**Background**

Small metalworking shops buy in cut sheet because a laser machine costs too much and takes up too much floor. They need a plain flatbed fiber laser cutting machine for full-size sheets. It is open, without a cabin, and stands in a supervised laser area. One operator loads it, starts it and clears it. It is a cheap machine in its class, so cost comes before output per hour. We plan 400 a year.

**Goals**

- Cut anywhere on a 3000 x 1500 mm sheet, with a nozzle travel of 3050 x 1520 mm and 125 mm in height.
- Laser output 1 kW.
- Position at 80 m/min in both directions of the sheet, and accelerate at 1 g.
- Carry 700 kg of sheet.
- Light sheets are slid on by hand from the front, no higher than 950 mm above the floor. Heavy ones come by crane.
- One person takes loose scrap away without lifting gear.
- The operator works standing, at a screen and keyboard near the front.

**Constraints**

- Standing space at most 5.3 x 3.3 m, with everything electrical and the operator's place included. Chiller, gas bottles and extraction fan stand elsewhere.
- Mass at most 2.5 t without sheet.
- Supply: 400 V three-phase with neutral and earth, 7 kW.
- Cutting gases: air, oxygen and nitrogen, at up to 25 bar.
- The shop's extraction hose fits a 200 mm spigot at the rear.
- Sparks, dross and metal dust fall all day. Guides, drives and electrical equipment must be kept clear of them.
- Emergency stops to ISO 13850, at the operator's place and at the rear.

---

**What moves: the sheet or the head**

A moving table loses at once. A 3 m sheet that travels 3 m needs 6 m of floor, and the limit is 5.3 m. At 1 g, 700 kg would also need 6870 N before the table itself is counted. A shuttle table fails on length in the same way. So the sheet lies still on one fixed table, and a gantry carries the head over it.

The nozzle hangs 205 mm ahead of the beam, and the gantry reaches 815 mm behind the nozzle. At the last cut line the gantry therefore stands 560 mm past the table's end. The bed has to be that long anyway, so laser source and switchgear go into this space. A separate cabinet 600 mm deep would not fit behind the machine, where 0.55 m is left. Beside the bed it would fit, but it would be one more housing to pay for while this space stood empty.

**A bed that stays straight**

Two 300 x 150 x 8 tubes in S235 carry the rails, on four legs each. Even the whole moving mass, estimated at 229 kg, on one tube midway between legs 1660 mm apart bends it only about 0.01 mm. At 400 a year, sawn tube and laser-cut plate need no pattern or mould.

Welding pulls the frame out of true, so the bed is stress relieved first. Then the rail pads, 25 mm bar, are milled to 19.5 mm on both sides in one clamping. Shoulders 4 mm high are left standing, and rail and rack are pushed against them.

**Driving 3 m at 80 m/min**

A ball screw for the long axis would be about 3.3 m long. With a 28 mm core it whips at about 15.1·10⁷ x 28 / 3300² = 390 rpm, while a 20 mm lead needs 4000 rpm. Racks have no such limit.

One motor with a cross shaft is the cheaper rack drive. At a peak of 99 N m, even a 60 x 5 mm tube 1980 mm long twists 0.0037 rad, so the far pinion lags 0.11 mm, and the tube adds 13 kg to the gantry before its bearings and couplings. Each side gets its own servo instead.

All three rack drives use a 7:1 planetary reducer and a 30-tooth module 2 pinion, 60 mm in pitch diameter. At 3000 rpm that gives 3000 / 7 x π x 60 = 80.8 m/min.

- **Along the bed:** 229 kg at 1 g needs 2250 N. Two 5.4 N m motors give 2 x 5.4 x 7 / 0.03 = 2520 N, or 2400 N after losses, up to half speed. Peak is 6300 N. The rotors' own inertia comes on top of the need. A peak of 99 N m stays under the reducer's 130 N m.
- **Across:** carriage and head, about 54 kg, need 530 N. The 750 W servo gives 530 N rated and 1590 N peak, so hard acceleration draws on the peak.
- **Vertical:** a 16 x 10 ball screw suits this short travel. The 400 W servo gives 715 N. Slide and head, 9.5 kg with hoses, need 186 N to rise at 1 g. The axis would drop without power, so this motor alone has a brake. Holding takes 0.15 N m of its 1.3 N m.

**The beam and its feet**

The beam is a 6063 extrusion, 150 x 180 mm and 2024 mm long. A steel tube of that size with a 7 mm wall weighs 70 kg and still needs strips welded on for the rails. The extrusion weighs about 47 kg and brings its thick lands and shoulders with it, and the volume pays for the die. Counted as a plain 7 mm box, it sags 0.05 mm under the carriage over 1880 mm.

Each end stands on a welded steel seat: a 19.5 mm plate, a 120 x 160 post and a saddle. The two size 30 blocks are 670 mm apart. A gusset 530 mm long leads the post's load out toward both. I estimate the gantry's first mode at about 50 Hz, still to be measured.

**Table, scrap and fume**

Forty-three loose 3 mm slats stand in three 8 mm combs. The middle comb takes about five eighths of the load, 1.66 N/mm with the slats. Over its 1560 mm span, with 58 mm of height left under the slots, it bends at 113 N/mm². S235 yields at 235.

Scrap falls through two hoppers into two low carts. With a 940 mm cart centred under the bed, its grip would lie 500 mm in from the left skirt, a long reach underneath. I move the carts left, so that their grips are 88 mm in. The price is a long right-hand hopper plate that falls at only 37 degrees.

Two square ducts under the table draw the fume through twenty 60 mm inlets. The rear cross member leads it on to the 200 mm pipe.

**Keeping sparks out**

Pleated bellows cover rails and racks. Sheet hoods cover the end seats, and a housing with a shroud encloses the vertical unit. A wall shuts the electrical bay off from the hoppers, and keeps gas valves and water block outside it. Covers are laser-cut, folded DC01, which needs no tooling. An exception is the faceted tower cap, vacuum formed in ABS.

**Hoses, fibre and wiring**

Three energy chains with radii of 165 to 190 mm lead everything to the head. The fibre, water and gas run in one bundle, motor and signal cables in another. The fibre's plug must pass with its water nipples, so its grommet and the housing's window leave 52 mm. The gas hose is rated for 40 bar and the valve block for 30.

Both stop buttons lie in series in each channel of a safety relay. It cuts the drives' torque, the gas valves and the source's interlocks.

**Bought, built and serviced**

Rails, racks, reducers, servos, ball screw, head, source, drives, chains and bellows are bought. Rails and racks go onto the finished bed, then source and electrical panel, table, gantry, carriage and head. Drives, chains and cables follow, and most covers close last.

With its hood off, each long-axis drive lifts straight out. The shroud hangs on hooked slots and comes off once four screws are slackened. The console unbolts for transport.

**Check against the brief**

- **Travel 3050 x 1520 x 125 mm:** met.
- **1 kW output:** met by the source's rating.
- **80 m/min:** met, 80.8.
- **1 g:** to be tested, with rotor inertia and bellows drag.
- **700 kg:** met; the comb is the most stressed piece. Each loading ball carries only 125 kg, so heavy plate must come by crane.
- **Loading height:** met, 833 mm over the balls and 812 on the slats.
- **Scrap:** met for loose pieces. They fall into carts that one person rolls out; by three of its 40 kg castors, as the fourth may hang free on an uneven floor, a loaded cart may weigh 120 kg. Sticky dross on the 37 degree plate has to be raked down.
- **Operator's place:** met; the keyboard tray is 929 mm high.
- **Floor space:** met, 4.75 x 2.92 m with console and exhaust; the operator stands at the keyboard in the 0.55 m of length that is left.
- **Mass:** estimated at 2.2 t, to be weighed.
- **Supply:** not shown yet, even with a cap on the cutting speed. With all servos at full power, source 3800 W, servo output 2850 W and controls 180 W would make 6.83 kW, which leaves only 170 W for losses, and motors and drives lose more than that 6%. So the motion controller has to hold the feed to 30 m/min while the beam is on, which slows some cuts in thin sheet; this setting isn't in the model yet. The rack motors then turn at 1114 rpm, where their rated torque gives 1260 W along the bed and 280 W across. With 400 W for the vertical axis, source and controls that makes 5.92 kW. Losses, taken as a quarter of the full 2850 W, add 0.71 kW and bring it to 6.63 kW; they are still to be measured, and above 1.08 kW the cap must come down. This is the lasting load: hard acceleration can draw more than rated torque, but at 1 g it reaches this feed in 0.05 s, and over a longer time the motors can't bear more than their rating. With the beam off the source draws little, and the axes position at full speed. The phases are loaded unevenly too: the source takes 17 A from L1 alone, which makes 23 A with the drives, while 7 kW spread evenly is 10 A a phase. The buyer must be asked whether the connection bears that; if not, a three-phase source is needed.
- **Gas at 25 bar:** valves and hose are rated for it; the cutting head's own rating is still to be confirmed.
- **Extraction:** the spigot is met. The suction is not zoned, so capture at the far end is to be tested.
- **Spark and dust protection:** to be tested.
- **Emergency stops:** both places are met; the circuit is still to be assessed and the stopping distance tested.
- **Cost:** not costed.

Three more weak spots remain. The fibre bends to a radius of about 100 mm in the narrow carriage. Bent too tightly at 1 kW, it can burn through beside the oxygen hose, so its whole path must be widened to the least radius that its maker allows in operation; that may take a wider, heavier housing and, if the limit is above 165 mm, larger energy chains. The right beam bellows has 8 mm left at the far buffer; it must get four more pleats, which add 216 mm and still fit when shut. And 20 K of warming makes the aluminium beam outgrow the steel bed by 1804 x 11·10⁻⁶ x 20 = 0.4 mm, which end seats and rails must absorb. The side load on the rail blocks has to be worked out before release; if it is too high, one end seat must be made to yield sideways.

Open points, not yet in the model below:

- The fibre's wider path holds up release.
- The right beam bellows needs its four more pleats.
- The motion controller needs its feed cap of 30 m/min while the beam is on.

design.py (build123d, millimetres) builds the pieces and their assembly, and ends with product, the parts list, where each made piece names the folder of its shop programs. Its other words: bodies: what moves as one, the first standing still; joins: how the copies of a body hold; joints: a tree, each at 0 in the pose drawn; loose: taken away before the rest moves; stops: copies that meet at the end of a range; couples: gears, screws, belts and cables; order: each copy with the way it comes from, and how far; show: about six seconds of the product at work; slings: cloth or cord fast to two bodies; carries: the load of its use; yearly: how many are made in a year; spec: the ratings, loads, sizes and flows of such a product; drives: what moves each axis; tools: tool points with their payload; unit: two parts of one bought reducer or screw; harnesses: wires and cables with their ends, holds and runs, cut to length; tolerances: datums, sizes and fits that matter, by piece. Part 1 of 6:

FILE: design.py
"""Open flatbed fiber laser cutting machine for 3000 x 1500 sheet: Y gantry, X carriage, Z slide and focus."""

import functools
import math

from build123d import *


SHEET, PLATE, TAPE = 2, 3, 0.8  # covers; skirts, decks and brackets; foam tape
PITCH = {3: 0.5, 4: 0.7, 5: 0.8, 6: 1, 8: 1.25, 10: 1.5, 20: 2.5}  # ISO 261
CLEAR = {3: 3.4, 4: 4.5, 5: 5.5, 6: 6.6, 8: 9, 10: 11}  # ISO 273, medium
SUNK = {3: 6.5, 4: 8, 5: 10, 6: 11, 8: 15}  # counterbores, DIN 974
LOOSE = {4: 5.5, 5: 7}  # holes in folded sheet
WASHER_T = 1.6  # ISO 7089 M8, ISO 7093 M6

# Working travel, from the place where the machine stands
Y_RANGE, X_RANGE, Z_RANGE, FOCUS_RANGE = (-450, 2600), (-951, 569), (-46, 79), (-12, 12)
# The limit switches trip just outside it. From full speed Y stops in 48 and X in 37, short of the buffers
TRIP, Z_TRIP, Y_OVERRUN, X_OVERRUN, Z_OVERRUN = 2, 0.5, 50, 40, 3.5
Y_STROKE = (Y_RANGE[0] - TRIP - Y_OVERRUN, Y_RANGE[1] + TRIP + Y_OVERRUN)
X_STROKE = (X_RANGE[0] - TRIP - X_OVERRUN, X_RANGE[1] + TRIP + X_OVERRUN)
BEAM_FRONT, CARRIAGE_X, NOZZLE_Z = 1050, 191, 854

# Skin of the bed
LENGTH, SKIRT_LEFT, SKIRT_RIGHT, SKIRT_R = 4650, -1060, 1170, 60
SKIRT_LOW, BAND_LOW, BAND_TOP, SKIRT_FLANGE, SKIRT_SCREW_IN = 210, 350, 380, 38, 28
WALL_X, WALL_RIGHT, WALL_FRONT, WALL_REAR, WALL_R, WALL_TOP, WALL_LIP = 1040, 1150, 22, 4630, 40, 728, 14
CORNER_TOP, FRONT_SLOPE, REAR_SLOPE, STEP_Y = 800, (297, 375), (4470, 4410), 2355
FASCIA_X, FASCIA_TOP, RETURN, DECK_TOP = 828, 768, 40, 797
BALL_Y, BALL_PITCH, BALL_EARS = 175, 247, 48
SIDE_HATCH = (1700, 2230, 392, 686)  # y, y, z, z
BUTTON_Y, BUTTON_Z, LAMP_Z = 112, (691, 649), (610, 580)

# Bed weldment
PAD_TOP, PAD_T, PAD_X, PAD_L, PAD_BAR = 715, 19.5, (875, 975), 4500, 25
PAD_DATUM, BEAM_DATUM, Z_DATUM, DATUM_W = 4, 3.5, 3, 8  # heights and width of the shoulders that rails and racks lie against
BED_TOP = PAD_TOP - PAD_T
SIDE_X, SIDE_W, SIDE_H, SIDE_WALL, SIDE_Y, CAP_T = 945, 150, 300, 8, (100, 4610), 6
BED_LOW, BED_INNER, BED_OUTER = BED_TOP - SIDE_H, SIDE_X - SIDE_W / 2, SIDE_X + SIDE_W / 2
LEG_X, LEG_Y, LEG_W, LEG_D, SOLE_LOW, SOLE_T = 970, (330, 1990, 3650, 4535), 100, 150, 97, 20
BAY_PITCH = LEG_Y[1] - LEG_Y[0]
FOOT_D, FOOT_RIM, FOOT_STEP_D, FOOT_H, FOOT_BEVEL, FOOT_RUBBER, STUD_L, STUD_IN = 96, 19, 74, 31, 4, 3, 140, 24
CROSS_W, REAR_CROSS_W, CROSS_H, CROSS_TOP, TUBE_WALL, CLAMP_HOLE_X = 100, 150, 250, 674, 6, 450
REAR_CROSS_BACK = LEG_Y[2] - CROSS_W / 2 + REAR_CROSS_W
TIE_TOP, TIE_H, REAR_TIE_H, TIE_WALL = 345, 200, 100, 5
VENT_D = 9  # tubes that are welded shut breathe by it while the bed is welded and stress relieved
BAND_W, RIGHT_BAND_W, BAND_WALL, CHAIN_FLOOR_T = 40, 20, 2.5, 5
DUCT_W, DUCT_WALL, DUCT_Z, EXHAUST_X, EXHAUST_D = 180, 4, CROSS_TOP - CROSS_H / 2, -690, 200
INLETS, INLET_D, INLET_PITCH, INLET_DOWN = 5, 60, 260, 45
HOPPER_TOP, HOPPER_LOW, OUTLET_X, OUTLET_Y = 660, 188, (-840, 40), (672, 1408)
CHUTE_X, CHUTE_TOP = 768, 728  # the long right plate starts close under the slats
CART_X, CART_Y, CART_W, CART_D, CART_LOW, CART_H, CASTOR_X, CASTOR_Y = -412, (1040, 1040 + BAY_PITCH), 940, 780, 68, 112, 376, 305
GRIP_Z, GRIP_W, CASTOR_STRIP_T = 162, 90, 4
GUIDE_LOW, GUIDE_PLAY, GUIDE_MOUTH, GUIDE_FLARE = 166, 6, -860, (110, 50)

# Table
TABLE_X, TABLE_Y, TABLE_W, TABLE_H, TABLE_WALL = 850, (280, 3700), 50, 120, 4
SLATS, SLAT_FIRST, SLAT_PITCH, SLAT_L, SLAT_LOW, SLAT_TOP, TOOTH_PITCH, TOOTH_H = 43, 415, 75, 1596, 732, 812, 42, 30
COMB_X, COMB_T, COMB_H, SLOT_W = (-775, 0, 775), 8, 105, 3.5

# Profile rails: rail width, height, waist, hole pitch, screw, hole, counterbore and its depth;
# block height, gap, width, length, steel length, holes along and across, thread depth
GUIDES = {30: (28, 26, 20.5, 80, 8, 9, 14, 12, 45, 6, 60, 120.4, 93, 60, 40, 10),
          20: (20, 17.5, 14.6, 60, 5, 6, 9.5, 8.5, 30, 4.6, 44, 77.5, 50.5, 36, 32, 6),
          15: (15, 15, 11, 60, 4, 4.5, 7.5, 5.3, 28, 4.3, 34, 61.4, 39.4, 26, 26, 5)}
RAIL_L = {30: 4000, 20: 1840, 15: 320}
MODULE, PINION_TEETH, PINION_W, PINION_H, PINION_RECESS, SHAFT_D, KEY_W, RATIO = 2, 30, 22, 36, 9, 22, 6, 7
TOOTH, PINION_R = math.pi * MODULE, MODULE * PINION_TEETH / 2
RACK_H, RACK_HOLE_IN, RACK_HOLE_PITCH, Y_RACK_TEETH, X_RACK_TEETH = 24, 13, 125, 520, 272
RACK_BACK = PINION_R + RACK_H - MODULE  # from the pinion's axis
REDUCER_D, REDUCER_H, REDUCER_PILOT, REDUCER_PCD, PINION_DROP = 90, 85, 60, 75, 58
ADJUST_W, ADJUST_L, ADJUST_R, ADJUST_T, ADJUST_HOLES, CRADLE_IN, CRADLE_OUT = 100, 180, 6, 10, (60, 156), 92, 110
# Servos: flange, length, pilot, bolt circle, screw, shaft, shaft length, flange thickness
SERVOS = {850: (130, 137, 110, 145, 8, 22, 40, 12), 750: (80, 137, 70, 90, 5, 19, 40, 8), 400: (60, 148, 50, 70, 5, 14, 30, 6)}
BUFFER_D, BUFFER_H, BUFFER_STUD, DOG, SWITCH_L, SWITCH_GAP = 25, 20, 18, (70, 15, 10), 90, 2.5
DOWEL_SEAT = 7.97  # grips an 8 m6 pin in aluminium

# Gantry
Y_RAIL_X, Y_RAIL_MID, Y_BLOCK_Y = 902, 2320, (BEAM_FRONT - 140, BEAM_FRONT + 530)
Y_PINION_X, Y_PINION_Y = 990, BEAM_FRONT + 450
SEAT_LOW, SEAT_T, SEAT_X, SEAT_WIDE, SEAT_Y = PAD_TOP + 45, 19.5, (865, 1016), 1042, (BEAM_FRONT - 216, BEAM_FRONT + 608)
SEAT_TOP = SEAT_LOW + SEAT_T
CRADLE_SINK = SEAT_TOP + ADJUST_T - PINION_DROP - PAD_TOP - 2  # the Y reducers sit down in the seat plates
BEAM_D, BEAM_H, BEAM_HALF, BEAM_LOW, BEAM_WALL, BEAM_RIB, BEAM_LAND = 150, 180, 1012, 925, 7, 5, 18
BEAM_REAR, BEAM_TOP, BEAM_MID = BEAM_FRONT + BEAM_D, BEAM_LOW + BEAM_H, BEAM_FRONT + BEAM_D / 2
POST_X, POST_W, POST_D, POST_WALL, SADDLE_T, BOLT_X, BOLT_Y = 940, 120, 160, 8, 24.5, 33, 57
GUSSET_T, GUSSET_H, GUSSET_TOE, GUSSET_HEEL, GUSSET_Y, GUSSET_KNEE_Y = 8, 75, 35, 15, (BEAM_FRONT - 45, BEAM_FRONT + 485), BEAM_FRONT + 250
Y_STOP, Y_STRIKER, Y_BUFFER_Z = (25, 90, 48), (30, 50, 18), 752
Y_STOP_X = Y_PINION_X - RACK_BACK + Y_STOP[0] / 2
Y_STOP_Y = (SEAT_Y[0] + Y_STROKE[0] - BUFFER_H - Y_STOP[1] / 2, SEAT_Y[1] + Y_STROKE[1] + BUFFER_H + Y_STOP[1] / 2)
Y_SWITCH_X, Y_SWITCH_Y = 990, (BEAM_FRONT + 220, BEAM_FRONT + 290)  # on a squeezed buffer, the other end's switch is still off the dog
TOP_RAIL_Y, FRONT_RAIL_Z, X_BLOCK_X, X_PINION_Y = BEAM_FRONT + 132, 975, 55, BEAM_FRONT + 34
X_STOP, X_BUFFER_H, X_STRIKER_X, X_SWITCH_X, X_SWITCH_Y = (30, 40, 24), 15, 63, 70, BEAM_FRONT + 98
X_HALF = (X_RANGE[1] - X_RANGE[0]) / 2
X_STOP_X = X_HALF + TRIP + X_OVERRUN + X_STRIKER_X + X_STOP[0] + BUFFER_H
TOWER_IN, TOWER_OUT, TOWER_Y, TOWER_LOW, TOWER_TOP, TOWER_R = 1018, {-1: 1102, 1: 1150}, (BEAM_FRONT - 50, BEAM_FRONT + 350), 746, 1168, 22
HOOD_IN, HOOD_TOE, HOOD_STEP, HOOD_RISE_Y, HOOD_TOP = 856, 797, 880, BEAM_FRONT + 195, 1020
HOOD_Y = (SEAT_Y[0] - SHEET, SEAT_Y[1] + SHEET)
LID_X, LID_Y, LID_LOW = 1062, TOWER_Y[1] + 8, HOOD_TOP - 40  # each motor hood reaches into its tower, over the whole servo
TOWER_WINDOW, HOOD_NOTCH = (HOOD_RISE_Y + 7, TOWER_Y[1] - 10, 815, TOWER_TOP - 50), (-HOOD_IN - 20, HOOD_RISE_Y + 95)  # cable ways
TRIM_WALL, TRIM_GRIP = 1.5, 4  # edge trim
FACET_W, FACET_H, FACET_RIM, FACET_PEAK, FACET_WALL, FACET_Z = 376, 400, 8, 20, 2.7, 957
Y_BELLOWS, X_BELLOWS = (170, 730, 795), (BEAM_FRONT - 49, BEAM_FRONT + 190, 920, 1100, 1160)
Y_FOLD, X_FOLD, CLOTH, FRAME_T, FRAME_PLEATS, FRAME_PLAY = 27, 31, 0.8, 1, 4, 0.3
PLEATS = {"Y front": 80, "Y rear": 80, "X left": 48, "X right": 32}
TRAY_HALF, TRAY_REAR, TRAY_TOP = 840, BEAM_FRONT + 478, 1030
CLIP_REACH, HOOD_CLIP_REACH, CLIP_W, CLIP_H = 46, 20, 30, 24

# Carriage and Z unit; x counts from the carriage's middle
DECK_LOW, DECK_T, CARRIAGE_HALF, CARRIAGE_REAR = BEAM_TOP + 30, 20, 98, BEAM_FRONT + 470
CARRIAGE_TOP = DECK_LOW + DECK_T
APRON_Y, APRON_LOW = (BEAM_FRONT - 50, BEAM_FRONT - 30), 945
Z_SEAT_Y, Z_FLOOR_Y, SCREW_Y = APRON_Y[0] - 55, APRON_Y[0] - 25, APRON_Y[0] - 50
Z_BASE_HALF, Z_CHANNEL_HALF, Z_BASE_Z, Z_MOTOR_PLATE_T = 62, 32, (925, 1310), 12
Z_RAIL_X, Z_RAIL_MID, Z_BLOCK_Z = 47, 1095, (1022, 1127)
Z_SEAT_HALF = Z_RAIL_X + GUIDES[15][0] / 2
SLIDE_Y, SLIDE_HALF, SLIDE_Z = (Z_SEAT_Y - 43, Z_SEAT_Y - 28), 75, (960, 1240)
LEAD, SHOULDER_Z, NUT_D, NUT_L, BUMP_H = 10, 1230, 28, 57, 15
Z_STROKE = (Z_RANGE[0] - Z_TRIP - Z_OVERRUN, Z_RANGE[1] + Z_TRIP + Z_OVERRUN)  # ends below the slat tips, so that the nozzle finds thin sheet on a low table
NUT_LOW = SHOULDER_Z - BUMP_H - Z_STROKE[1] - NUT_L
THREAD_LOW = NUT_LOW + Z_STROKE[0] - BUMP_H
NUT_SEAT, NUT_HOUSING_H, NUT_HOUSING_HALF = NUT_LOW + 10, 40, 27
FLAG_Z, FLAG_H, SENSING_SPOT, COUPLING_Z = 1142, 30, -7, SHOULDER_Z + 38
OPTIC_Y, HEAD_TOP, PLUG_TOP, HEAD_EAR_X, HEAD_EAR_Z = SLIDE_Y[0] - 57, 1195, 1315, 52, (1050, 1160)
HOUSING_HALF, HOUSING_Y, HOUSING_LOW, HOUSING_TOP, HOUSING_FLANGE = 100, (BEAM_FRONT - 155, BEAM_FRONT + 490), 897, 1495, 22
CARRIAGE_HATCH = (BEAM_FRONT + 85, BEAM_FRONT + 425, 1162, 1462)  # y, y, z, z
SHROUD_HALF, SHROUD_FRONT, SHROUD_CHAMFER, WINDOW_W, WINDOW_Z = 94, BEAM_FRONT - 322, 15, 88, (946, 1183)
CREASE = 60  # the housing's sides turn in to the shroud over this length
SHROUD_SCREW_Z, SHROUD_LIFT, BEAM_GAP = (930, 1450), 8, 24
BAYONET_Z, BAYONET_TURN, LOCK_RING_Z, LOCK_RING = HEAD_TOP + 33, 30, HEAD_TOP + 36, (36, 41, 10)

# Energy chains: width, height, radius, link pitch, length of the moving and of the fixed run
CHAINS = {"Y": (100, 54, 190, 75, 1395, 280), "X": (110, 42, 169, 62, 565, 330), "Z": (72, 46, 165, 62, 155, 142)}
Y_CHAIN_X, X_CHAIN_Y, Z_CHAIN_Y, CHAIN_WALL, ANCHOR_T, TONGUE_L = 1096, BEAM_FRONT + 410, BEAM_FRONT - 30, 4, 5, 50
RELIEF_L, RELIEF_H, RELIEF_BACK, RELIEF_ASIDE = 16, 10, {"Y": 520, "X": 650, "Z": 60}, {"Y": -10, "X": 0, "Z": -2}  # tie combs

# Console
ARM_Y, ARM_Z, ARM, COLUMN_X, DESK_Z, DESK_T = 295, 276, 60, 1608, 925, 4
BRACKET_Z, BRACKET, BRACKET_WALL, FLANGE_X, FLANGE_T, HUB_START, HUB_END = 168, 80, 4, 1164, 12, 1182, 1284
ELBOW_REACH, ELBOW_CHAMFER, HUB_EAR = 110, 46, (24, 64, 8)
DESK_W, DESK_Y, NECK, NECK_Y, NECK_TOP = 380, (-70, 160), 140, 305, 995
SCREEN_W, SCREEN_H, SCREEN_D, SCREEN_Y, SCREEN_Z, SCREEN_LEAN, VESA, VESA_UP = 268, 465, 45, 225, 1008, 12, 100, 200

# Electrical bay
BAY_X, BAY_Y, BAY_FLOOR = 905, (3600, LENGTH - BAND_W), TIE_TOP + PLATE
CABINET_X, CABINET_TOP = (1 - FASCIA_X, 702), DECK_TOP - PLATE - 0.5  # gas and water stay outside, to the right
PANEL_X, PANEL_Y, PANEL_TOP, ROW_Z, DUCT_ROWS = (-560, 640), 4340, 765, 580, (420, 740)
DOORWAY, DOOR_LAP = (-520, 640, 410, 738), 20
DIN_X, DUCT_SLOTS = (-550, -133), range(PANEL_X[0] + 25, PANEL_X[1] - 10, 25)
DIN_UNITS = {"Main switch": (-510, 72, 84, 70), "Drive breaker": (-440, 54, 84, 70), "Source breaker": (-390, 36, 84, 70), "Control breaker": (-350, 36, 84, 70),
             "Contactor": (-302, 45, 80, 92), "Power supply": (-245, 60, 124, 114), "Safety relay": (-187, 45, 100, 114), "Terminal strip": (-149, 26, 56, 70)}  # x, width, height, depth
CONTROLLER_X, HEIGHT_UNIT_X, BOARD_X, DRIVE_X = -78, 235, 80, (330, 420, 510, 600)
UNIT_H, UNIT_D = 150, 170
BOARD_W, BOARD_H, BOARD_T, BOARD_HOLES, STANDOFF, LINK_AT = 150, 90, 1.6, (140, 80), 10, (-36, 30)
SOURCE_X, SOURCE_Y, SOURCE, HATCH_Y = 100, 4025, (532, 483, 148), 4050
FAN_AT, GLAND_AT, REAR_STOP_AT, GAS_AT, WATER_AT = (-430, 4200), (-600, 420), (-690, 715), (760, 620), (760, 500)
FAN_FILTER, OUTLET_FILTER, FILTER_T = (150, 150), (340, 230), 16
TROUGH_X, TROUGH_Y = (700, 910), (1560, BAY_Y[0] + 30)
EARTH_X, EARTH_Z, STRAP_Y, STRAP_Z, STUD_LONG = (-535, -460, -535), (475, 500, 650), 4462, 490, 15
UNIT_EARTH_ASIDE, UNIT_EARTH_Z = -45, 458
HANDLE_ASIDE, HANDLE_SHAFT, GROMMET_D = 12, 6, 50
PLUG_WAY, GROMMET_WALL = 52, 4  # the fibre's plug passes with its water nipples
FIBRE_GROMMET_D = PLUG_WAY + 2 * GROMMET_WALL
INPUTS, OUTPUTS = ("Y_MIN", "Y_MAX", "X_MIN", "X_MAX", "Z_MIN", "Z_MAX", "START", "SAFE"), ("READY", "EMISSION", "AIR", "OXYGEN", "NITROGEN")
PUMP_Y, PUMP_Z = 2080, 560
TIE_BRIDGE = 20
RIVET_NUTS = {4: (6, 4.2, 8.7), 5: (7, 4.3, 9.8)}  # hole, start and end of the thread when set

SIDES = (-1, 1)
UP, DOWN, LEFT, RIGHT, FRONT, BACK = (0, 0, 1), (0, 0, -1), (-1, 0, 0), (1, 0, 0), (0, -1, 0), (0, 1, 0)
CUT = Mode.SUBTRACT
ON_BASE = (Align.CENTER, Align.CENTER, Align.MIN)


# Features

def level(z):
    return Plane.XY.offset(z)


def flank(x):
    """Sketches in y and z; extrudes to the right."""
    return Plane.YZ.offset(x)


def facing(y):
    """Sketches in x and z; extrudes to the front."""
    return Plane.XZ.offset(-y)


def both(half, middle=0):
    return middle - half, middle + half


def row(pitch, count, middle=0):
    return [middle + pitch * (k - (count - 1) / 2) for k in range(count)]


def seats(way, xs, ys, zs):
    """Places on a grid whose z axes point along way: where screw heads bear."""
    xs, ys, zs = ([v] if isinstance(v, (int, float)) else v for v in (xs, ys, zs))
    return [Plane((x, y, z), z_dir=way).location for x in xs for y in ys for z in zs]


def carried(places, inner):
    return [a * b for a in places for b in inner]


def block(x0, x1, y0, y1, z0, z1, mode=Mode.ADD):
    with Locations(((x0 + x1) / 2, (y0 + y1) / 2, (z0 + z1) / 2)):
        Box(abs(x1 - x0), abs(y1 - y0), abs(z1 - z0), mode=mode)


def rect(u0, u1, v0, v1, r=0, mode=Mode.ADD):
    with Locations(((u0 + u1) / 2, (v0 + v1) / 2)):
        if r:
            RectangleRounded(abs(u1 - u0), abs(v1 - v0), r, mode=mode)
        else:
            Rectangle(abs(u1 - u0), abs(v1 - v0), mode=mode)


def boss(d, z0, z1, places=(Pos(),), mode=Mode.ADD):
    with Locations(*[place * Pos(0, 0, z0) for place in places]):
        Cylinder(d / 2, z1 - z0, align=ON_BASE, mode=mode)


def bore(places, d, end, start=0):
    """Holes along the screws, from start to end under their heads."""
    boss(d, -end, -start, places, CUT)


def sunk(places, screw, end, depth):
    bore(places, CLEAR[screw], end)
    bore(places, SUNK[screw], 0, -depth)


def tapped(places, screw, end, start):
    """Blind threads, drilled three pitches deeper."""
    bore(places, screw, end, start)
    bore(places, round(screw - PITCH[screw], 1), end + 3 * PITCH[screw], start)


def rivet_holes(places, screw, t):
    """Lightly countersunk, so that the rivet nuts lie flush."""
    hole = RIVET_NUTS[screw][0]
    bore(places, hole, t)
    with Locations(*carried(places, [Pos(0, 0, -0.5)])):
        Cone(hole / 2, hole / 2 + 0.5, 0.5, align=ON_BASE, mode=CUT)


def rounded(points, radii):
    """An outline whose corners, given by their number, are rounded."""
    with BuildSketch() as outline:
        Polygon(*points, align=None)
        for k, r in radii.items():
            fillet(outline.vertices().sort_by_distance((*points[k], 0))[0], r)
    return outline.sketch


def folded(points, t, radii=None, hand=1):
    """Section of a bent sheet. The points are one face; the metal lies to their left (hand -1: right). Inner radii are t unless given."""
    p = [Vector(q) for q in points]
    ways = [(b - a).normalized() for a, b in zip(p, p[1:])]
    off = [Vector(-w.Y, w.X) * hand for w in ways]
    other = [q + (a + b) * (t / (1 + a.dot(b))) for q, a, b in zip(p, off[:1] + off, off + off[-1:])]
    corners = {}
    for k in range(1, len(p) - 1):
        r, outside = (radii or {}).get(k, t), ways[k].dot(off[k - 1]) > 0
        corners[k], corners[2 * len(p) - 1 - k] = r + t * outside, r + t * (not outside)
    return rounded([(q.X, q.Y) for q in p + other[::-1]], corners)


def profile(plane, sketch, amount, mode=Mode.ADD):
    extrude(plane * sketch, amount=amount, dir=plane.z_dir, mode=mode)


def hollow(w, h, wall):
    """Section of a rectangular tube, EN 10219."""
    with BuildSketch() as section:
        RectangleRounded(w, h, 2 * wall)
        RectangleRounded(w - 2 * wall, h - 2 * wall, wall, mode=CUT)
    return section.sketch


def pan(plane, w, h, t, flanges):
    """A sheet centred on the plane, with flanges (left, right, lower, upper) folded up along its normal and relieved corners."""
    edge = [2.75 * t if f else 0 for f in flanges]
    ear = [t + 0.3 if f else 0 for f in flanges]
    with BuildPart() as sheet:
        block(edge[0] - w / 2, w / 2 - edge[1], edge[2] - h / 2, h / 2 - edge[3], 0, t)
        for s, high in zip(SIDES, flanges[:2]):
            if high:
                profile(facing(h / 2 - edge[3]), folded([(0, 0), (s * w / 2, 0), (s * w / 2, high)], t, hand=s), h - edge[2] - edge[3])
                block(s * w / 2, s * (w / 2 - t), ear[2] - h / 2, h / 2 - ear[3], 2.75 * t, high)
        for s, high in zip(SIDES, flanges[2:]):
            if high:
                profile(flank(edge[0] - w / 2), folded([(0, 0), (s * h / 2, 0), (s * h / 2, high)], t, hand=s), w - edge[0] - edge[1])
                block(ear[0] - w / 2, w / 2 - ear[1], s * h / 2, s * (h / 2 - t), 2.75 * t, high)
    add(plane * sheet.part)


def bridges(name, t):
    """Pairs of slots in a sheet; a cable tie goes round the bridge between them."""
    for at, normal, along in BRIDGES[name].values():
        with Locations(*[Plane(at, x_dir=along, z_dir=normal).location * Pos(0, s * (TIE_BRIDGE + 4) / 2, -t / 2) for s in SIDES]):
            Box(9, 4, t, mode=CUT)


# Places

CARRIAGE = Pos(CARRIAGE_X, 0, 0)
Y_RAILS = [Pos(s * Y_RAIL_X, Y_RAIL_MID, PAD_TOP) * Rot(0, 0, 90) for s in SIDES]
Y_BLOCKS = [Pos(s * Y_RAIL_X, y, PAD_TOP) * Rot(0, 0, 90) for s in SIDES for y in Y_BLOCK_Y]
Y_RACKS = [Pos(s * (Y_PINION_X - PINION_R), Y_PINION_Y + 171 * TOOTH, PAD_TOP) * Rot(0, 0, -90 * s) for s in SIDES]
Y_STOPS = [Pos(s * Y_STOP_X, y, PAD_TOP) * Rot(0, 0, a) for s in SIDES for y, a in zip(Y_STOP_Y, (0, 180))]
Y_STRIKERS = [Pos(s * Y_STOP_X, y - e * Y_STRIKER[1] / 2, SEAT_LOW - Y_STRIKER[2]) for s in SIDES for e, y in zip(SIDES, SEAT_Y)]
Y_DOGS = [Pos(Y_SWITCH_X, y + end + s * (DOG[0] / 2 + TRIP), BED_TOP) * Rot(0, 0, 90) for s, y, end in zip(SIDES, Y_SWITCH_Y, Y_RANGE)]
X_RAILS = [Pos(0, TOP_RAIL_Y, BEAM_TOP), Pos(0, BEAM_FRONT, FRONT_RAIL_Z) * Rot(90, 0, 0)]
X_BLOCKS = [Pos(s * X_BLOCK_X, 0, 0) * rail for rail in X_RAILS for s in SIDES]
X_RACK = Pos(CARRIAGE_X - 30 * TOOTH, X_PINION_Y + PINION_R, BEAM_TOP) * Rot(0, 0, 180)
X_STOPS = [Pos(s * X_STOP_X, X_PINION_Y, BEAM_TOP) for s in SIDES]
X_STRIKERS = [Pos(s * X_STRIKER_X, X_PINION_Y, DECK_LOW) * Rot(180, 0, 0) for s in SIDES]
X_DOGS = [Pos(s * (X_HALF + X_SWITCH_X + DOG[0] / 2 + TRIP), X_SWITCH_Y, BEAM_TOP) for s in SIDES]
Z_RAILS, Z_BLOCKS = ([Plane((s * Z_RAIL_X, Z_SEAT_Y, z), x_dir=UP, z_dir=FRONT).location for s in SIDES for z in zs] for zs in ([Z_RAIL_MID], Z_BLOCK_Z))
Z_SCREW = Pos(0, SCREW_Y, 0)
Z_SERVO = Pos(0, SCREW_Y, Z_BASE_Z[1] + Z_MOTOR_PLATE_T) * Rot(0, 0, 180)
Z_SWITCHES = [Pos(-Z_BASE_HALF, Z_SEAT_Y + dy, FLAG_Z + end + s * (FLAG_H / 2 + Z_TRIP) - SENSING_SPOT) for s, dy, end in zip(SIDES, (38, 14), Z_RANGE)]
LEAD_CLIP = Pos(-Z_BASE_HALF - 4.5, Z_SEAT_Y + 38, Z_BASE_Z[1] - 10)
LEAD_CLIP_SEAT = seats(LEFT, 2.5, -10, 0)
REDUCER_PLATES = [*(Pos(s * Y_PINION_X, Y_PINION_Y, SEAT_TOP + ADJUST_T) for s in SIDES), Pos(CARRIAGE_X, X_PINION_Y, CARRIAGE_TOP + ADJUST_T) * Rot(0, 0, 90)]
REDUCERS = [place * Pos(0, 0, -sink) for place, sink in zip(REDUCER_PLATES, (CRADLE_SINK, CRADLE_SINK, 0))]
RACK_SERVOS, PINIONS = (carried(REDUCERS, [Pos(0, 0, z)]) for z in (REDUCER_H, -PINION_DROP))
SWITCHES = [*(Pos(Y_SWITCH_X, y, BED_TOP + DOG[2] + SWITCH_GAP) for y in Y_SWITCH_Y), *(Pos(CARRIAGE_X + s * X_SWITCH_X, X_SWITCH_Y, BEAM_TOP + DOG[2] + SWITCH_GAP) for s in SIDES)]
SWITCH_NUTS = [Pos(place.position.X, place.position.Y, z) for place, z in zip(SWITCHES, (SEAT_TOP, SEAT_TOP, CARRIAGE_TOP, CARRIAGE_TOP))]
Y_BUFFER_SEAT = seats(BACK, 0, Y_STOP[1] / 2, Y_BUFFER_Z - PAD_TOP)
BUFFERS = carried(Y_STOPS, Y_BUFFER_SEAT) + [seats((s, 0, 0), CARRIAGE_X + s * (X_STRIKER_X + X_STOP[0] / 2), X_PINION_Y, DECK_LOW - X_BUFFER_H)[0] for s in SIDES]
WALL_CLIP_Y = (700, 1720, 2300, 2410, 3350, 4290)
WALL_CLIPS = [Pos(s * (WALL_X - SHEET), y, BED_TOP) * Rot(0, 0, 90 - 90 * s) for s in SIDES for y in WALL_CLIP_Y]
WALL_RESTS = [Pos(x, y, BAND_TOP) for x, ys in ((WALL_RIGHT, (450, 1100, 1750)), (WALL_X, (2450, 3300, 4200))) for y in ys]
TOWER_CLIPS = [Pos(s * TOWER_IN, BEAM_FRONT + dy, z) * Rot(0, 0, 90 - 90 * s) for s in SIDES for dy, z in ((-32, SEAT_TOP), (185, SEAT_TOP), (325, SEAT_TOP), (105, BEAM_TOP))]
HOOD_CLIPS = [Pos(s * TOWER_IN, TOWER_Y[0] + 22, HOOD_STEP - SHEET) * Rot(0, 0, 90 - 90 * s) for s in SIDES]
HOOD_CLIP_SEAT = seats(UP, -HOOD_CLIP_REACH, 0, SHEET)
TOWER_CAPS = [Pos(s * TOWER_OUT[s], sum(TOWER_Y) / 2, FACET_Z) * Rot(90, 90 * s, 0) for s in SIDES]
CLIP_SEAT = seats(UP, -CLIP_REACH, 0, SHEET)
CHAIN_AT = {"Y": Plane((Y_CHAIN_X, 2855, BAND_LOW + CHAIN_FLOOR_T + ANCHOR_T + 27 + CHAINS["Y"][2]), x_dir=BACK, z_dir=RIGHT).location,
            "X": Plane((CARRIAGE_X - 640, X_CHAIN_Y, TRAY_TOP + ANCHOR_T + 21 + CHAINS["X"][2]), x_dir=LEFT, z_dir=BACK).location,
            "Z": Plane((CARRIAGE_X, Z_CHAIN_Y, 1595), x_dir=UP, z_dir=RIGHT).location}
TONGUES = {k: carried([CHAIN_AT[k]], seats(BACK, -run - 15, r - h / 2 + CHAIN_WALL, both(w / 2 - 8))) for k, (w, h, r, _, run, _) in CHAINS.items()}
ANCHORS = {k: carried([CHAIN_AT[k]], seats(FRONT, 20 - run, -r - h / 2 - ANCHOR_T - t, both(w / 2 - 8)))
           for (k, (w, h, r, _, _, run)), t in zip(CHAINS.items(), (CHAIN_FLOOR_T, PLATE, PLATE))}
FIXED_RELIEFS = {k: CHAIN_AT[k] * Pos(-run - RELIEF_BACK[k], RELIEF_H - r - h / 2, RELIEF_ASIDE[k]) for k, (_, h, r, _, _, run) in CHAINS.items()}
MOVING_RELIEFS = {k: CHAIN_AT[k] * Pos(RELIEF_L / 2 - TONGUE_L - run, RELIEF_H + r - h / 2, RELIEF_ASIDE[k]) for k, (_, h, r, _, run, _) in CHAINS.items()}
RELIEF_FEET = seats(FRONT, 0, -RELIEF_H - ANCHOR_T, both(34))
Y_SHELF, X_SHELF = (TONGUES[k][0].position.Z - CHAIN_WALL for k in "YX")
MAST_Y, Z_ANCHOR_Y = TONGUES["Z"][0].position.Y + CHAIN_WALL, ANCHORS["Z"][0].position.Y - PLATE
FEET = [Pos(s * LEG_X, y, 0) for s in SIDES for y in LEG_Y]
FOOT_PADS = carried(FEET, [Pos(0, 0, FOOT_RUBBER)])
CARTS = [Pos(CART_X, y, CART_LOW) for y in CART_Y]
CASTORS = carried(CARTS, [Pos(x, y, 0) for x in both(CASTOR_X) for y in both(CASTOR_Y)])
BALLS = [Pos(x, BALL_Y, DECK_TOP) for x in row(BALL_PITCH, 7)]
SKIRT_L = STEP_Y - SKIRT_R
SIDE_SKIRTS = [Pos(x, y, 0) * Rot(0, 0, a) for x, a in ((SKIRT_LEFT, -90), (SKIRT_RIGHT, 90)) for y in both(SKIRT_L / 2, STEP_Y)]
SKIRT_SEATS = seats(DOWN, row(700, 4), SKIRT_SCREW_IN, BAND_LOW - PLATE)
BOW_HANDLES, BOW_SEATS = [Pos(x, HATCH_Y, DECK_TOP + PLATE) for x in both(300)], seats(DOWN, 0, both(60), -PLATE)
SHROUD_TABS = [Pos(s * (SHROUD_HALF - SHEET * 1.5), HOUSING_Y[0], z) * Rot(0, 90 - 90 * s, 0) for s in SIDES for z in SHROUD_SCREW_Z]
HATCH_STRIPS = [Pos(WALL_RIGHT - SHEET, y, sum(SIDE_HATCH[2:]) / 2) * Rot(a, 0, 0) for y, a in zip(SIDE_HATCH[:2], (0, 180))]
HATCH_SEATS = seats(RIGHT, SHEET, 36, both(22))
MULLION_X = sum(DOORWAY[:2]) / 2
DOOR_W, DOOR_H = (DOORWAY[1] - DOORWAY[0]) / 2 + DOOR_LAP - 2, DOORWAY[3] - DOORWAY[2] + 2 * DOOR_LAP
DOORS = [Pos(x, WALL_REAR, sum(DOORWAY[2:]) / 2) for x in row(DOOR_W + 4, 2, MULLION_X)]
DOOR_SEATS = seats(BACK, both(DOOR_W / 2 - 9), SHEET, both(DOOR_H / 2 - 50))
SCREEN = Pos(COLUMN_X, SCREEN_Y, SCREEN_Z) * Rot(-SCREEN_LEAN, 0, 0)
VESA_SEATS = seats(BACK, both(VESA / 2), SCREEN_D + PLATE, both(VESA / 2, VESA_UP))  # VESA 100
BOARD = Plane((BOARD_X, PANEL_Y + STANDOFF, ROW_Z), x_dir=LEFT, z_dir=BACK).location
BOARD_SEATS = seats(UP, both(BOARD_HOLES[0] / 2), both(BOARD_HOLES[1] / 2), BOARD_T)
UNIT_SEATS = seats(BACK, 0, PLATE, both(UNIT_H / 2 + 12))
UNIT_EARTH = seats(DOWN, 0, 60, -UNIT_H / 2 - 3)[0]
UNIT_SOCKETS = {"supply": (seats(UP, 0, 65, UNIT_H / 2 + 3)[0], 47, 17), "motor": (seats(DOWN, 0, 150, -UNIT_H / 2 - 3)[0], 34, 17),
                "control": (seats(UP, 0, 105, UNIT_H / 2 + 3)[0], 38, 13), "auxiliary": (seats(DOWN, 0, 95, -UNIT_H / 2 - 3)[0], 34, 13),
                "encoder": (seats(DOWN, 0, 120, -UNIT_H / 2 - 3)[0], 40, 14), "signals": (seats(BACK, 0, UNIT_D + 3, -45)[0], 40, 14),
                "bus in": (seats(BACK, 0, UNIT_D + 3, 22)[0], 17, 15), "bus out": (seats(BACK, 0, UNIT_D + 3, -6)[0], 17, 15)}  # mouth, width, height
SCREEN_SOCKETS = seats(DOWN, both(20), 18, 107)
SOURCE_PLACE, GAS, WATER = Pos(SOURCE_X, SOURCE_Y, BAY_FLOOR), *(Pos(x, WALL_REAR - SHEET, z) for x, z in (GAS_AT, WATER_AT))
SOURCE_PORTS = dict(zip(("fibre", "water out", "water in", "control", "interlock", "mains"), seats(RIGHT, SOURCE[0] / 2 + 20, row(70, 6), SOURCE[2] / 2)))
COIL_SOCKET = seats(FRONT, -32, -48, 12)[0]
VALVE, VALVE_SEATS = Pos(18, -40, 0), seats(FRONT, both(27), -6, 0)
VALVE_OUTLET, VALVE_SOCKET = seats(FRONT, 0, -78, both(13))
FLOW_SWITCH, FLOW_SOCKET = Pos(13, -20, 32), seats(FRONT, 0, -18, 28)[0]  # in the return from plug and head
SOURCE_SEATS = seats(UP, both(200), both(SOURCE[1] / 2 + 15), PLATE)
EARTH_STUDS = {"Mounting panel": [*(seats(BACK, x, PANEL_Y, z)[0] for x, z in zip(EARTH_X, EARTH_Z)), *seats(UP, -320, PANEL_Y - 26, BAY_FLOOR + PLATE),
                                  *seats(BACK, [x + UNIT_EARTH_ASIDE for x in (HEIGHT_UNIT_X, *DRIVE_X)], PANEL_Y, UNIT_EARTH_Z)],
               "Bay floor": seats(UP, -320, PANEL_Y - 150, BAY_FLOOR) + seats(UP, (-220, 0, 70), STRAP_Y, BAY_FLOOR) + seats(UP, 175, STRAP_Y + 45, BAY_FLOOR),
               "Left bay cover": seats(FRONT, MULLION_X - 70, WALL_REAR, STRAP_Z), "Rear panel": seats(FRONT, MULLION_X, WALL_REAR - SHEET, STRAP_Z),
               "Right bay cover": seats(FRONT, MULLION_X + 70, WALL_REAR, STRAP_Z)}
EARTHS = [(sheet, place, PLATE if sheet in ("Mounting panel", "Bay floor") else SHEET) for sheet, places in EARTH_STUDS.items() for place in places]
EARTH_SCREWS = {"Rear cross member": seats(UP, 840, REAR_CROSS_BACK - 26, CROSS_TOP), "Table end tube": seats(BACK, 740, TABLE_Y[1], CROSS_TOP + TABLE_H / 2),
                "Right seat plate": seats(UP, 925, both(16, BEAM_FRONT + 320), SEAT_TOP), "Carriage top plate": seats(UP, CARRIAGE_X + 80, BEAM_FRONT + 180, CARRIAGE_TOP)}
BONDS = [place for places in EARTH_SCREWS.values() for place in places]
HANDLE = seats(BACK, DIN_UNITS["Main switch"][0] + HANDLE_ASIDE, WALL_REAR + SHEET, ROW_Z)[0]
GROMMETS = seats(UP, 1075, ARM_Y, BAND_LOW + CHAIN_FLOOR_T) + seats(UP, 1085, ARM_Y, BRACKET_Z + BRACKET / 2)
WALL_WAYS = {name: seats(RIGHT, CABINET_X[1], y, z)[0] for name, y, z in (("axes", PANEL_Y + 125, BAY_FLOOR + 30), ("controls", PANEL_Y + 62, BAY_FLOOR + 30),
                                                                          ("valves", PANEL_Y + 40, 735), ("water", SOURCE_Y - 65, 465))}
FIBRE_WAY = seats(RIGHT, CABINET_X[1], SOURCE_Y - 185, 402)[0]
PUMP, PUMP_PORTS = Pos(BED_OUTER, PUMP_Y, PUMP_Z), seats(FRONT, both(12, 54), -56, 20)
DISTRIBUTORS = [Pos(x, BEAM_FRONT + 250, SEAT_LOW) for x in both(Y_RAIL_X)]
DISTRIBUTOR_SEATS, DISTRIBUTOR_L, OIL_DROP, OIL_FITTING_L, PIPE_IN = seats(UP, 0, both(18), SEAT_T), 64, 8, 16, 8
OIL_PORTS = [seats((s, 0, 0), s * GUIDES[30][11] / 2, 0, GUIDES[30][8] - OIL_DROP)[0] for s in (1, -1)]
OIL_FITTINGS = [runner * port for runner, port in zip(Y_BLOCKS, OIL_PORTS * 2)]
OIL_OUTLETS = [seats((0, s, 0), 0, s * (DISTRIBUTOR_L / 2 - PIPE_IN), -OIL_DROP)[0] for s in SIDES]
PUMP_SEATS = seats(RIGHT, PLATE, both(62), 0)
MANIFOLD_SEATS = seats(BACK, both(45), SHEET, 24)
FAN_SEATS = seats(UP, both(52.5), both(52.5), 4)
DOG_SEATS = seats(UP, both(18), 0, DOG[2] - 4.5)
Y_STOP_SEATS, X_STOP_SEATS = seats(UP, 0, row(22, 3, -11), 14), seats(UP, 0, both(12), 13)
Y_STRIKER_SEATS = seats(UP, 0, both(12), Y_STRIKER[2] + SEAT_T)
REDUCER_SEATS = [Rot(0, 0, a) * seats(DOWN, REDUCER_PCD / 2, 0, -ADJUST_T)[0] for a in (45, 135, 225, 315)]
ADJUST_SEATS = seats(UP, both(ADJUST_HOLES[0] / 2), both(ADJUST_HOLES[1] / 2), 0)
NUT_SEATS = [Rot(0, 0, a) * seats(DOWN, 19, 0, NUT_LOW)[0] for a in (45, 135, 225, 315)]
COUPLING_SEATS = seats(FRONT, 10.5, -4, both(14, COUPLING_Z + 20))
BEAM_DOWELS = seats(UP, both(POST_X), both(BOLT_Y, BEAM_MID), BEAM_LOW - 12)
SADDLE_DOWELS = seats(UP, 0, both(BOLT_Y), 0)
CARRIAGE_DOWELS = seats(UP, both(55), sum(APRON_Y) / 2, DECK_LOW - 12)
Z_BASE_DOWELS = seats(FRONT, 0, APRON_Y[0] + 12, (970, 1100))


def rail_seats(size):
    _, high, _, pitch, _, _, _, sink = GUIDES[size][:8]
    return seats(UP, row(pitch, (RAIL_L[size] - 20) // pitch + 1), 0, high - sink)


def block_seats(size, grip):
    high, *_, along, across, _ = GUIDES[size][8:]
    return seats(UP, both(along / 2), both(across / 2), high + grip)


def rack_seats(teeth):
    return seats(UP, row(RACK_HOLE_PITCH, round(teeth * TOOTH / RACK_HOLE_PITCH)), -RACK_HOLE_IN, RACK_H - 7)


def servo_seats(watts):
    return [Rot(0, 0, a) * Pos(SERVOS[watts][3] / 2, 0, SERVOS[watts][7]) for a in (45, 135, 225, 315)]


def servo_sockets(watts):
    """Mouths of the power and the encoder socket, and of the Z servo's brake socket."""
    flange, length = SERVOS[watts][:2]
    return seats(FRONT, 0, -flange / 2 - 12, [length - 55, length - 20] + [length - 90] * (watts == 400))


def manifold_ports(count):
    return seats(FRONT, row(26, count), -48, 0)


def on_carriage(places):
    """Places of the machine, counted from the carriage's middle."""
    return carried([CARRIAGE.inverse()], places)


# Each set of screws: its standard, and where the heads bear. Those of the carriage count from its middle.
CARRIAGE_SCREWS = {
    "top block": ("ISO4762 M5x16", carried(X_BLOCKS[:2], block_seats(20, 11))),
    "front block": ("ISO4762 M5x16", carried(X_BLOCKS[2:], block_seats(20, 11))),
    "apron": ("ISO4762 M8x35", seats(UP, (-82, -28, 28, 82), sum(APRON_Y) / 2, CARRIAGE_TOP)),
    "striker": ("ISO4762 M6x25", carried(X_STRIKERS, X_STOP_SEATS)),
    "Z base": ("ISO4762 M8x30", seats(FRONT, both(18), APRON_Y[0] - 15, (960, 1040, 1090))),
    "Z rail": ("ISO4762 M4x20", carried(Z_RAILS, rail_seats(15))),
    "fixed support": ("ISO4762 M6x45", seats(FRONT, both(23), Z_FLOOR_Y - 33, (SHOULDER_Z + 6, SHOULDER_Z + 19))),
    "floating support": ("ISO4762 M6x45", seats(FRONT, both(23), Z_FLOOR_Y - 33, THREAD_LOW - 10)),
    "ball nut": ("ISO4762 M5x20", carried([Z_SCREW], NUT_SEATS)),
    "coupling": ("ISO4762 M3x12", carried([Z_SCREW], COUPLING_SEATS)),
    "Z motor plate": ("ISO4762 M6x25", seats(UP, both(Z_RAIL_X), (Z_SEAT_Y + 12, Z_SEAT_Y + 43), Z_BASE_Z[1] + Z_MOTOR_PLATE_T)),
    "Z servo": ("ISO4762 M5x16", carried([Z_SERVO], servo_seats(400))),
    "Z switch": ("ISO4762 M3x12", carried(Z_SWITCHES, seats(LEFT, -6, both(4.5), 8))),
    "lead clip": ("ISO4762 M3x6", carried([LEAD_CLIP], LEAD_CLIP_SEAT)),
    "Z block": ("ISO4762 M4x12", carried(Z_BLOCKS, block_seats(15, 8))),
    "nut housing": ("ISO4762 M6x20", seats(FRONT, both(20), SLIDE_Y[1] - 8, NUT_SEAT + 29)),
    "flag": ("ISO7380 M4x10", seats(LEFT, -SLIDE_HALF - SHEET, sum(SLIDE_Y) / 2, (FLAG_Z + 12, FLAG_Z + 30))),
    "mast": ("ISO7380 M5x12", seats(FRONT, both(25), SLIDE_Y[0] - PLATE, SLIDE_Z[1] - 18)),
    "head": ("ISO4762 M6x20", seats(FRONT, both(HEAD_EAR_X), SLIDE_Y[0] - 8, HEAD_EAR_Z)),
    "left housing": ("ISO7380 M5x12", seats(LEFT, -HOUSING_HALF, row(120, 3, BEAM_FRONT + 330), DECK_LOW + DECK_T / 2)),
    "right housing": ("ISO7380 M5x12", seats(RIGHT, HOUSING_HALF, row(120, 3, BEAM_FRONT + 330), DECK_LOW + DECK_T / 2)),
    "roof": ("ISO7380 M4x12", seats(UP, both(HOUSING_HALF - 14), row(250, 3, (sum(HOUSING_Y) + CREASE) / 2), HOUSING_TOP) + seats(BACK, both(HOUSING_HALF - 14), HOUSING_Y[1], 1190)),
    "carriage hatch": ("ISO7380 M4x12", seats(RIGHT, HOUSING_HALF + SHEET, (CARRIAGE_HATCH[0] + 12, CARRIAGE_HATCH[1] - 12), (CARRIAGE_HATCH[2] + 12, CARRIAGE_HATCH[3] - 12))),
    "shroud": ("ISO7380 M4x12", [p for s in SIDES for p in seats((s, 0, 0), s * SHROUD_HALF, HOUSING_Y[0] - 12, SHROUD_SCREW_Z)]),
}
SCREWS = {
    "Y rail": ("ISO4762 M8x25", carried(Y_RAILS, rail_seats(30))),
    "Y rack": ("ISO4762 M6x25", carried(Y_RACKS, rack_seats(Y_RACK_TEETH))),
    "Y stop": ("ISO4762 M8x30", carried(Y_STOPS, Y_STOP_SEATS)),
    "Y striker": ("ISO4762 M8x35", carried(Y_STRIKERS, Y_STRIKER_SEATS)),
    "Y dog": ("ISO4762 M4x12", carried(Y_DOGS, DOG_SEATS)),
    "Y block": ("ISO4762 M8x30", carried(Y_BLOCKS, block_seats(30, SEAT_T + WASHER_T))),
    "beam": ("ISO4762 M10x40", seats(DOWN, [s * POST_X + d for s in SIDES for d in both(BOLT_X)], both(BOLT_Y, BEAM_MID), BEAM_LOW - SADDLE_T)),
    "X rail": ("ISO4762 M5x20", carried(X_RAILS, rail_seats(20))),
    "X rack": ("ISO4762 M6x30", carried([X_RACK], rack_seats(X_RACK_TEETH))),
    "X stop": ("ISO4762 M6x25", carried(X_STOPS, X_STOP_SEATS)),
    "X dog": ("ISO4762 M4x12", carried(X_DOGS, DOG_SEATS)),
    "X tray": ("ISO7380 M5x12", seats(BACK, row(320, 6), BEAM_REAR + PLATE, TRAY_TOP - 25)),
    "reducer": ("ISO4762 M6x20", carried(REDUCERS, REDUCER_SEATS)),
    "pinion": ("ISO7380 M6x12", carried(PINIONS, seats(DOWN, 0, 0, PINION_RECESS - 2.5))),
    "reducer plate": ("ISO4762 M8x25", carried(REDUCER_PLATES, [p * Pos(0, 0, WASHER_T) for p in ADJUST_SEATS])),
    "Y servo": ("ISO4762 M8x25", carried(RACK_SERVOS[:2], servo_seats(850))),
    "X servo": ("ISO4762 M5x20", carried(RACK_SERVOS[2:], servo_seats(750))),
    "pinion guard": ("ISO7380 M5x12", seats(LEFT, -SEAT_WIDE - SHEET, both(67, Y_PINION_Y), SEAT_LOW + SEAT_T / 2)),
    "Y chain bracket": ("ISO7380 M5x12", seats(RIGHT, SEAT_WIDE + PLATE, (Y_PINION_Y - 87, Y_PINION_Y - 65), SEAT_LOW + SEAT_T / 2)),
    "distributor": ("ISO4762 M5x30", carried(DISTRIBUTORS, DISTRIBUTOR_SEATS)),
    **{f"{k} tongue": ("ISO7380 M5x12", places) for k, places in TONGUES.items()},
    **{f"{k} anchor": (standard, ANCHORS[k] + [FIXED_RELIEFS[k] * foot * Pos(0, 0, t) for foot in RELIEF_FEET])
       for k, standard, t in (("Y", "ISO7380 M5x10", CHAIN_FLOOR_T), ("X", "ISO7380 M5x8", PLATE), ("Z", "ISO7380 M5x8", PLATE))},
    "tower": ("ISO7380 M5x12", carried(TOWER_CLIPS, CLIP_SEAT)),
    "hood": ("ISO7380 M5x12", [p for s in SIDES for way, y in zip((FRONT, BACK), HOOD_Y) for p in seats(way, (s * 888, s * 990), y, SEAT_LOW + SEAT_T / 2)]),
    "hood step": ("ISO7380 M4x12", carried(HOOD_CLIPS, HOOD_CLIP_SEAT)),
    "table": ("ISO4762 M6x12", seats(UP, both(TABLE_X - TABLE_W / 2), LEG_Y[:3], CROSS_TOP + TABLE_WALL + WASHER_T)),
    "wall": ("ISO7380 M5x12", carried(WALL_CLIPS, CLIP_SEAT)),
    "fascia": ("ISO7380 M4x12", [p for s in SIDES for p in seats((-s, 0, 0), s * (FASCIA_X - SHEET), WALL_FRONT + 28, (430, 720))]),
    "rear panel": ("ISO7380 M4x12", [p for s in SIDES for p in seats((-s, 0, 0), s * (FASCIA_X - SHEET), WALL_REAR - 28, (420, 730))]),
    "front deck": ("ISO7380 M4x8", seats(UP, row(500, 4), TABLE_Y[0] + TABLE_W / 2, DECK_TOP)),
    "rear deck": ("ISO7380 M4x8", seats(UP, row(500, 4), TABLE_Y[1] - TABLE_W / 2, DECK_TOP)),
    "deck hatch": ("ISO7380 M4x12", seats(UP, both(512), both(292, HATCH_Y), DECK_TOP + PLATE)),
    "bow handle": ("ISO7380 M5x12", carried(BOW_HANDLES, BOW_SEATS)),
    "ball": ("ISO7380 M4x12", carried(BALLS, seats(UP, 0, both(BALL_EARS / 2 + 4), SHEET))),
    "side hatch": ("ISO7380 M4x12", carried(HATCH_STRIPS, HATCH_SEATS)),
    "door": ("ISO7380 M4x12", carried(DOORS, DOOR_SEATS)),
    "left skirt": ("ISO7380 M4x12", carried(SIDE_SKIRTS[:2], SKIRT_SEATS)),
    "right skirt": ("ISO7380 M4x8", carried(SIDE_SKIRTS[2:], SKIRT_SEATS)),
    "front skirt": ("ISO7380 M4x12", seats(DOWN, (-940, -370, 200, 770), SKIRT_SCREW_IN, BAND_LOW - PLATE)),
    "corner skirt": ("ISO7380 M4x12", seats(DOWN, (870, 1070), SKIRT_SCREW_IN, BAND_LOW - PLATE)),
    "rear skirt": ("ISO7380 M4x12", seats(DOWN, row(560, 4), LENGTH - SKIRT_SCREW_IN, BAND_LOW - PLATE)),
    "console": ("ISO4762 M8x25", seats(RIGHT, FLANGE_X + 2 * FLANGE_T, both(54, ARM_Y), both(25, BRACKET_Z))),
    "screen": ("ISO7380 M4x10", carried([SCREEN], VESA_SEATS)),
    "panel": ("ISO7380 M5x16", seats(UP, row(370, 4, sum(PANEL_X) / 2), PANEL_Y - 28, BAY_FLOOR + PLATE)),
    "source": ("ISO7380 M5x16", carried([SOURCE_PLACE], SOURCE_SEATS)),
    "fan": ("ISO7380 M4x16", carried([Pos(*FAN_AT, BAY_FLOOR)], FAN_SEATS)),
    "top-hat rail": ("ISO7380 M4x10", seats(BACK, row(170, 3, sum(DIN_X) / 2), PANEL_Y + 1, ROW_Z)),
    "duct": ("ISO7380 M4x12", seats(BACK, row(550, 3, sum(PANEL_X) / 2), PANEL_Y + SHEET, DUCT_ROWS)),

    "unit": ("ISO7380 M5x16", carried([Pos(x, PANEL_Y, ROW_Z) for x in (CONTROLLER_X, HEIGHT_UNIT_X, *DRIVE_X)], UNIT_SEATS)),
    "board": ("ISO4762 M3x6", carried([BOARD], BOARD_SEATS)),
    "manifold": ("ISO7380 M5x12", carried([GAS, WATER], MANIFOLD_SEATS)),
    "valve": ("ISO4762 M5x16", carried([GAS * VALVE], VALVE_SEATS)),
    "pump": ("ISO7380 M5x12", carried([PUMP], PUMP_SEATS)),
    **{name: (standard, carried([CARRIAGE], places)) for name, (standard, places) in CARRIAGE_SCREWS.items()},
}

# Thin sheet takes rivet nuts. By thread and sheet: the sets of screws, each with the thickness that it clamps
RIVETED = {(4, SHEET): dict.fromkeys(("fascia", "rear panel", "side hatch", "door", "hood step", "roof", "carriage hatch", "shroud"), SHEET),
           (4, BAND_WALL): dict.fromkeys(("left skirt", "front skirt", "corner skirt", "rear skirt"), PLATE),
           (4, PLATE): {"deck hatch": PLATE, "ball": SHEET, "fan": 4, "top-hat rail": 1, "duct": SHEET},
           (5, PLATE): dict.fromkeys(("panel", "source", "unit"), PLATE)}

# Tie bridges: a point on the sheet, its normal and the way of the bundle
BRIDGES = {
    "Bay floor": {**{name: ((x, PANEL_Y + 125, BAY_FLOOR), UP, RIGHT) for name, x in zip(("f1", "f2", "f3", "f4", "f5"), (230, *DRIVE_X))},
                  **{f"d{n}": ((x, PANEL_Y + 82, BAY_FLOOR), UP, RIGHT) for n, x in enumerate((-90, 20, 130, 590), 1)},
                  **{name: ((x, y, BAY_FLOOR), UP, FRONT) for name, x, y in (("a2", 860, 4250), ("b1", 785, 3980), ("c1", 750, 4250), ("c2", 735, 3800))}},
    "Cable trough": {f"{k}{n}": ((x, y, TIE_TOP + SHEET), UP, FRONT) for k, x in (("a", 860), ("b", 785), ("c", 725)) for n, y in ((3, 3250), (4, 2550), (5, 1850))},
    "Chain floor": {name: ((1085, y, BAND_LOW + CHAIN_FLOOR_T), UP, FRONT) for name, y in (("c6", 1200), ("c7", 600))},
    "X chain tray": {name: ((x, BEAM_FRONT + dy, TRAY_TOP), UP, LEFT) for name, x, dy in (("a8", 810, 250), ("b8", 810, 300), ("l1", 450, 240), ("l2", -180, 240), ("l3", -810, 240))},
}


def at(name):
    """The seats of a set of screws, in the frame in which its pieces are drawn."""
    return (CARRIAGE_SCREWS.get(name) or SCREWS[name])[1]


def nuts_at(*names):
    """Where the rivet nuts of these sets of screws lie."""
    clamped = {name: t for sets in RIVETED.values() for name, t in sets.items()}
    return [place * Pos(0, 0, -clamped[name]) for name in names for place in at(name)]


def on_side(side, places):
    return [p for p in places if p.position.X * side > 0]


# Bed

def side_beam(side):
    with BuildPart() as beam:
        profile(facing(SIDE_Y[1]), Pos(side * SIDE_X, BED_TOP - SIDE_H / 2) * hollow(SIDE_W, SIDE_H, SIDE_WALL), SIDE_Y[1] - SIDE_Y[0])
        bore(on_side(side, at("wall") + at("pump")), 5, 12)
        if side > 0:
            bore(at("Y dog"), 4, 14)
    return beam.part


def make_left_side_beam():
    return side_beam(-1)


def make_right_side_beam():
    return side_beam(1)


def make_beam_end_cap():
    """Closes a side beam, and stands above it for the bellows."""
    with BuildPart() as cap:
        with BuildSketch(facing(CAP_T / 2)):
            rect(*both(SIDE_W / 2 + 4), 0, Y_BELLOWS[2] - BED_LOW, 6)
            with Locations((0, 30)):
                Circle(VENT_D / 2, mode=CUT)
        extrude(amount=CAP_T)
    return cap.part


PAD_SHOULDERS = [(PAD_X[0], Y_RAIL_X - GUIDES[30][0] / 2), (Y_PINION_X - RACK_BACK - DATUM_W, Y_PINION_X - RACK_BACK)]
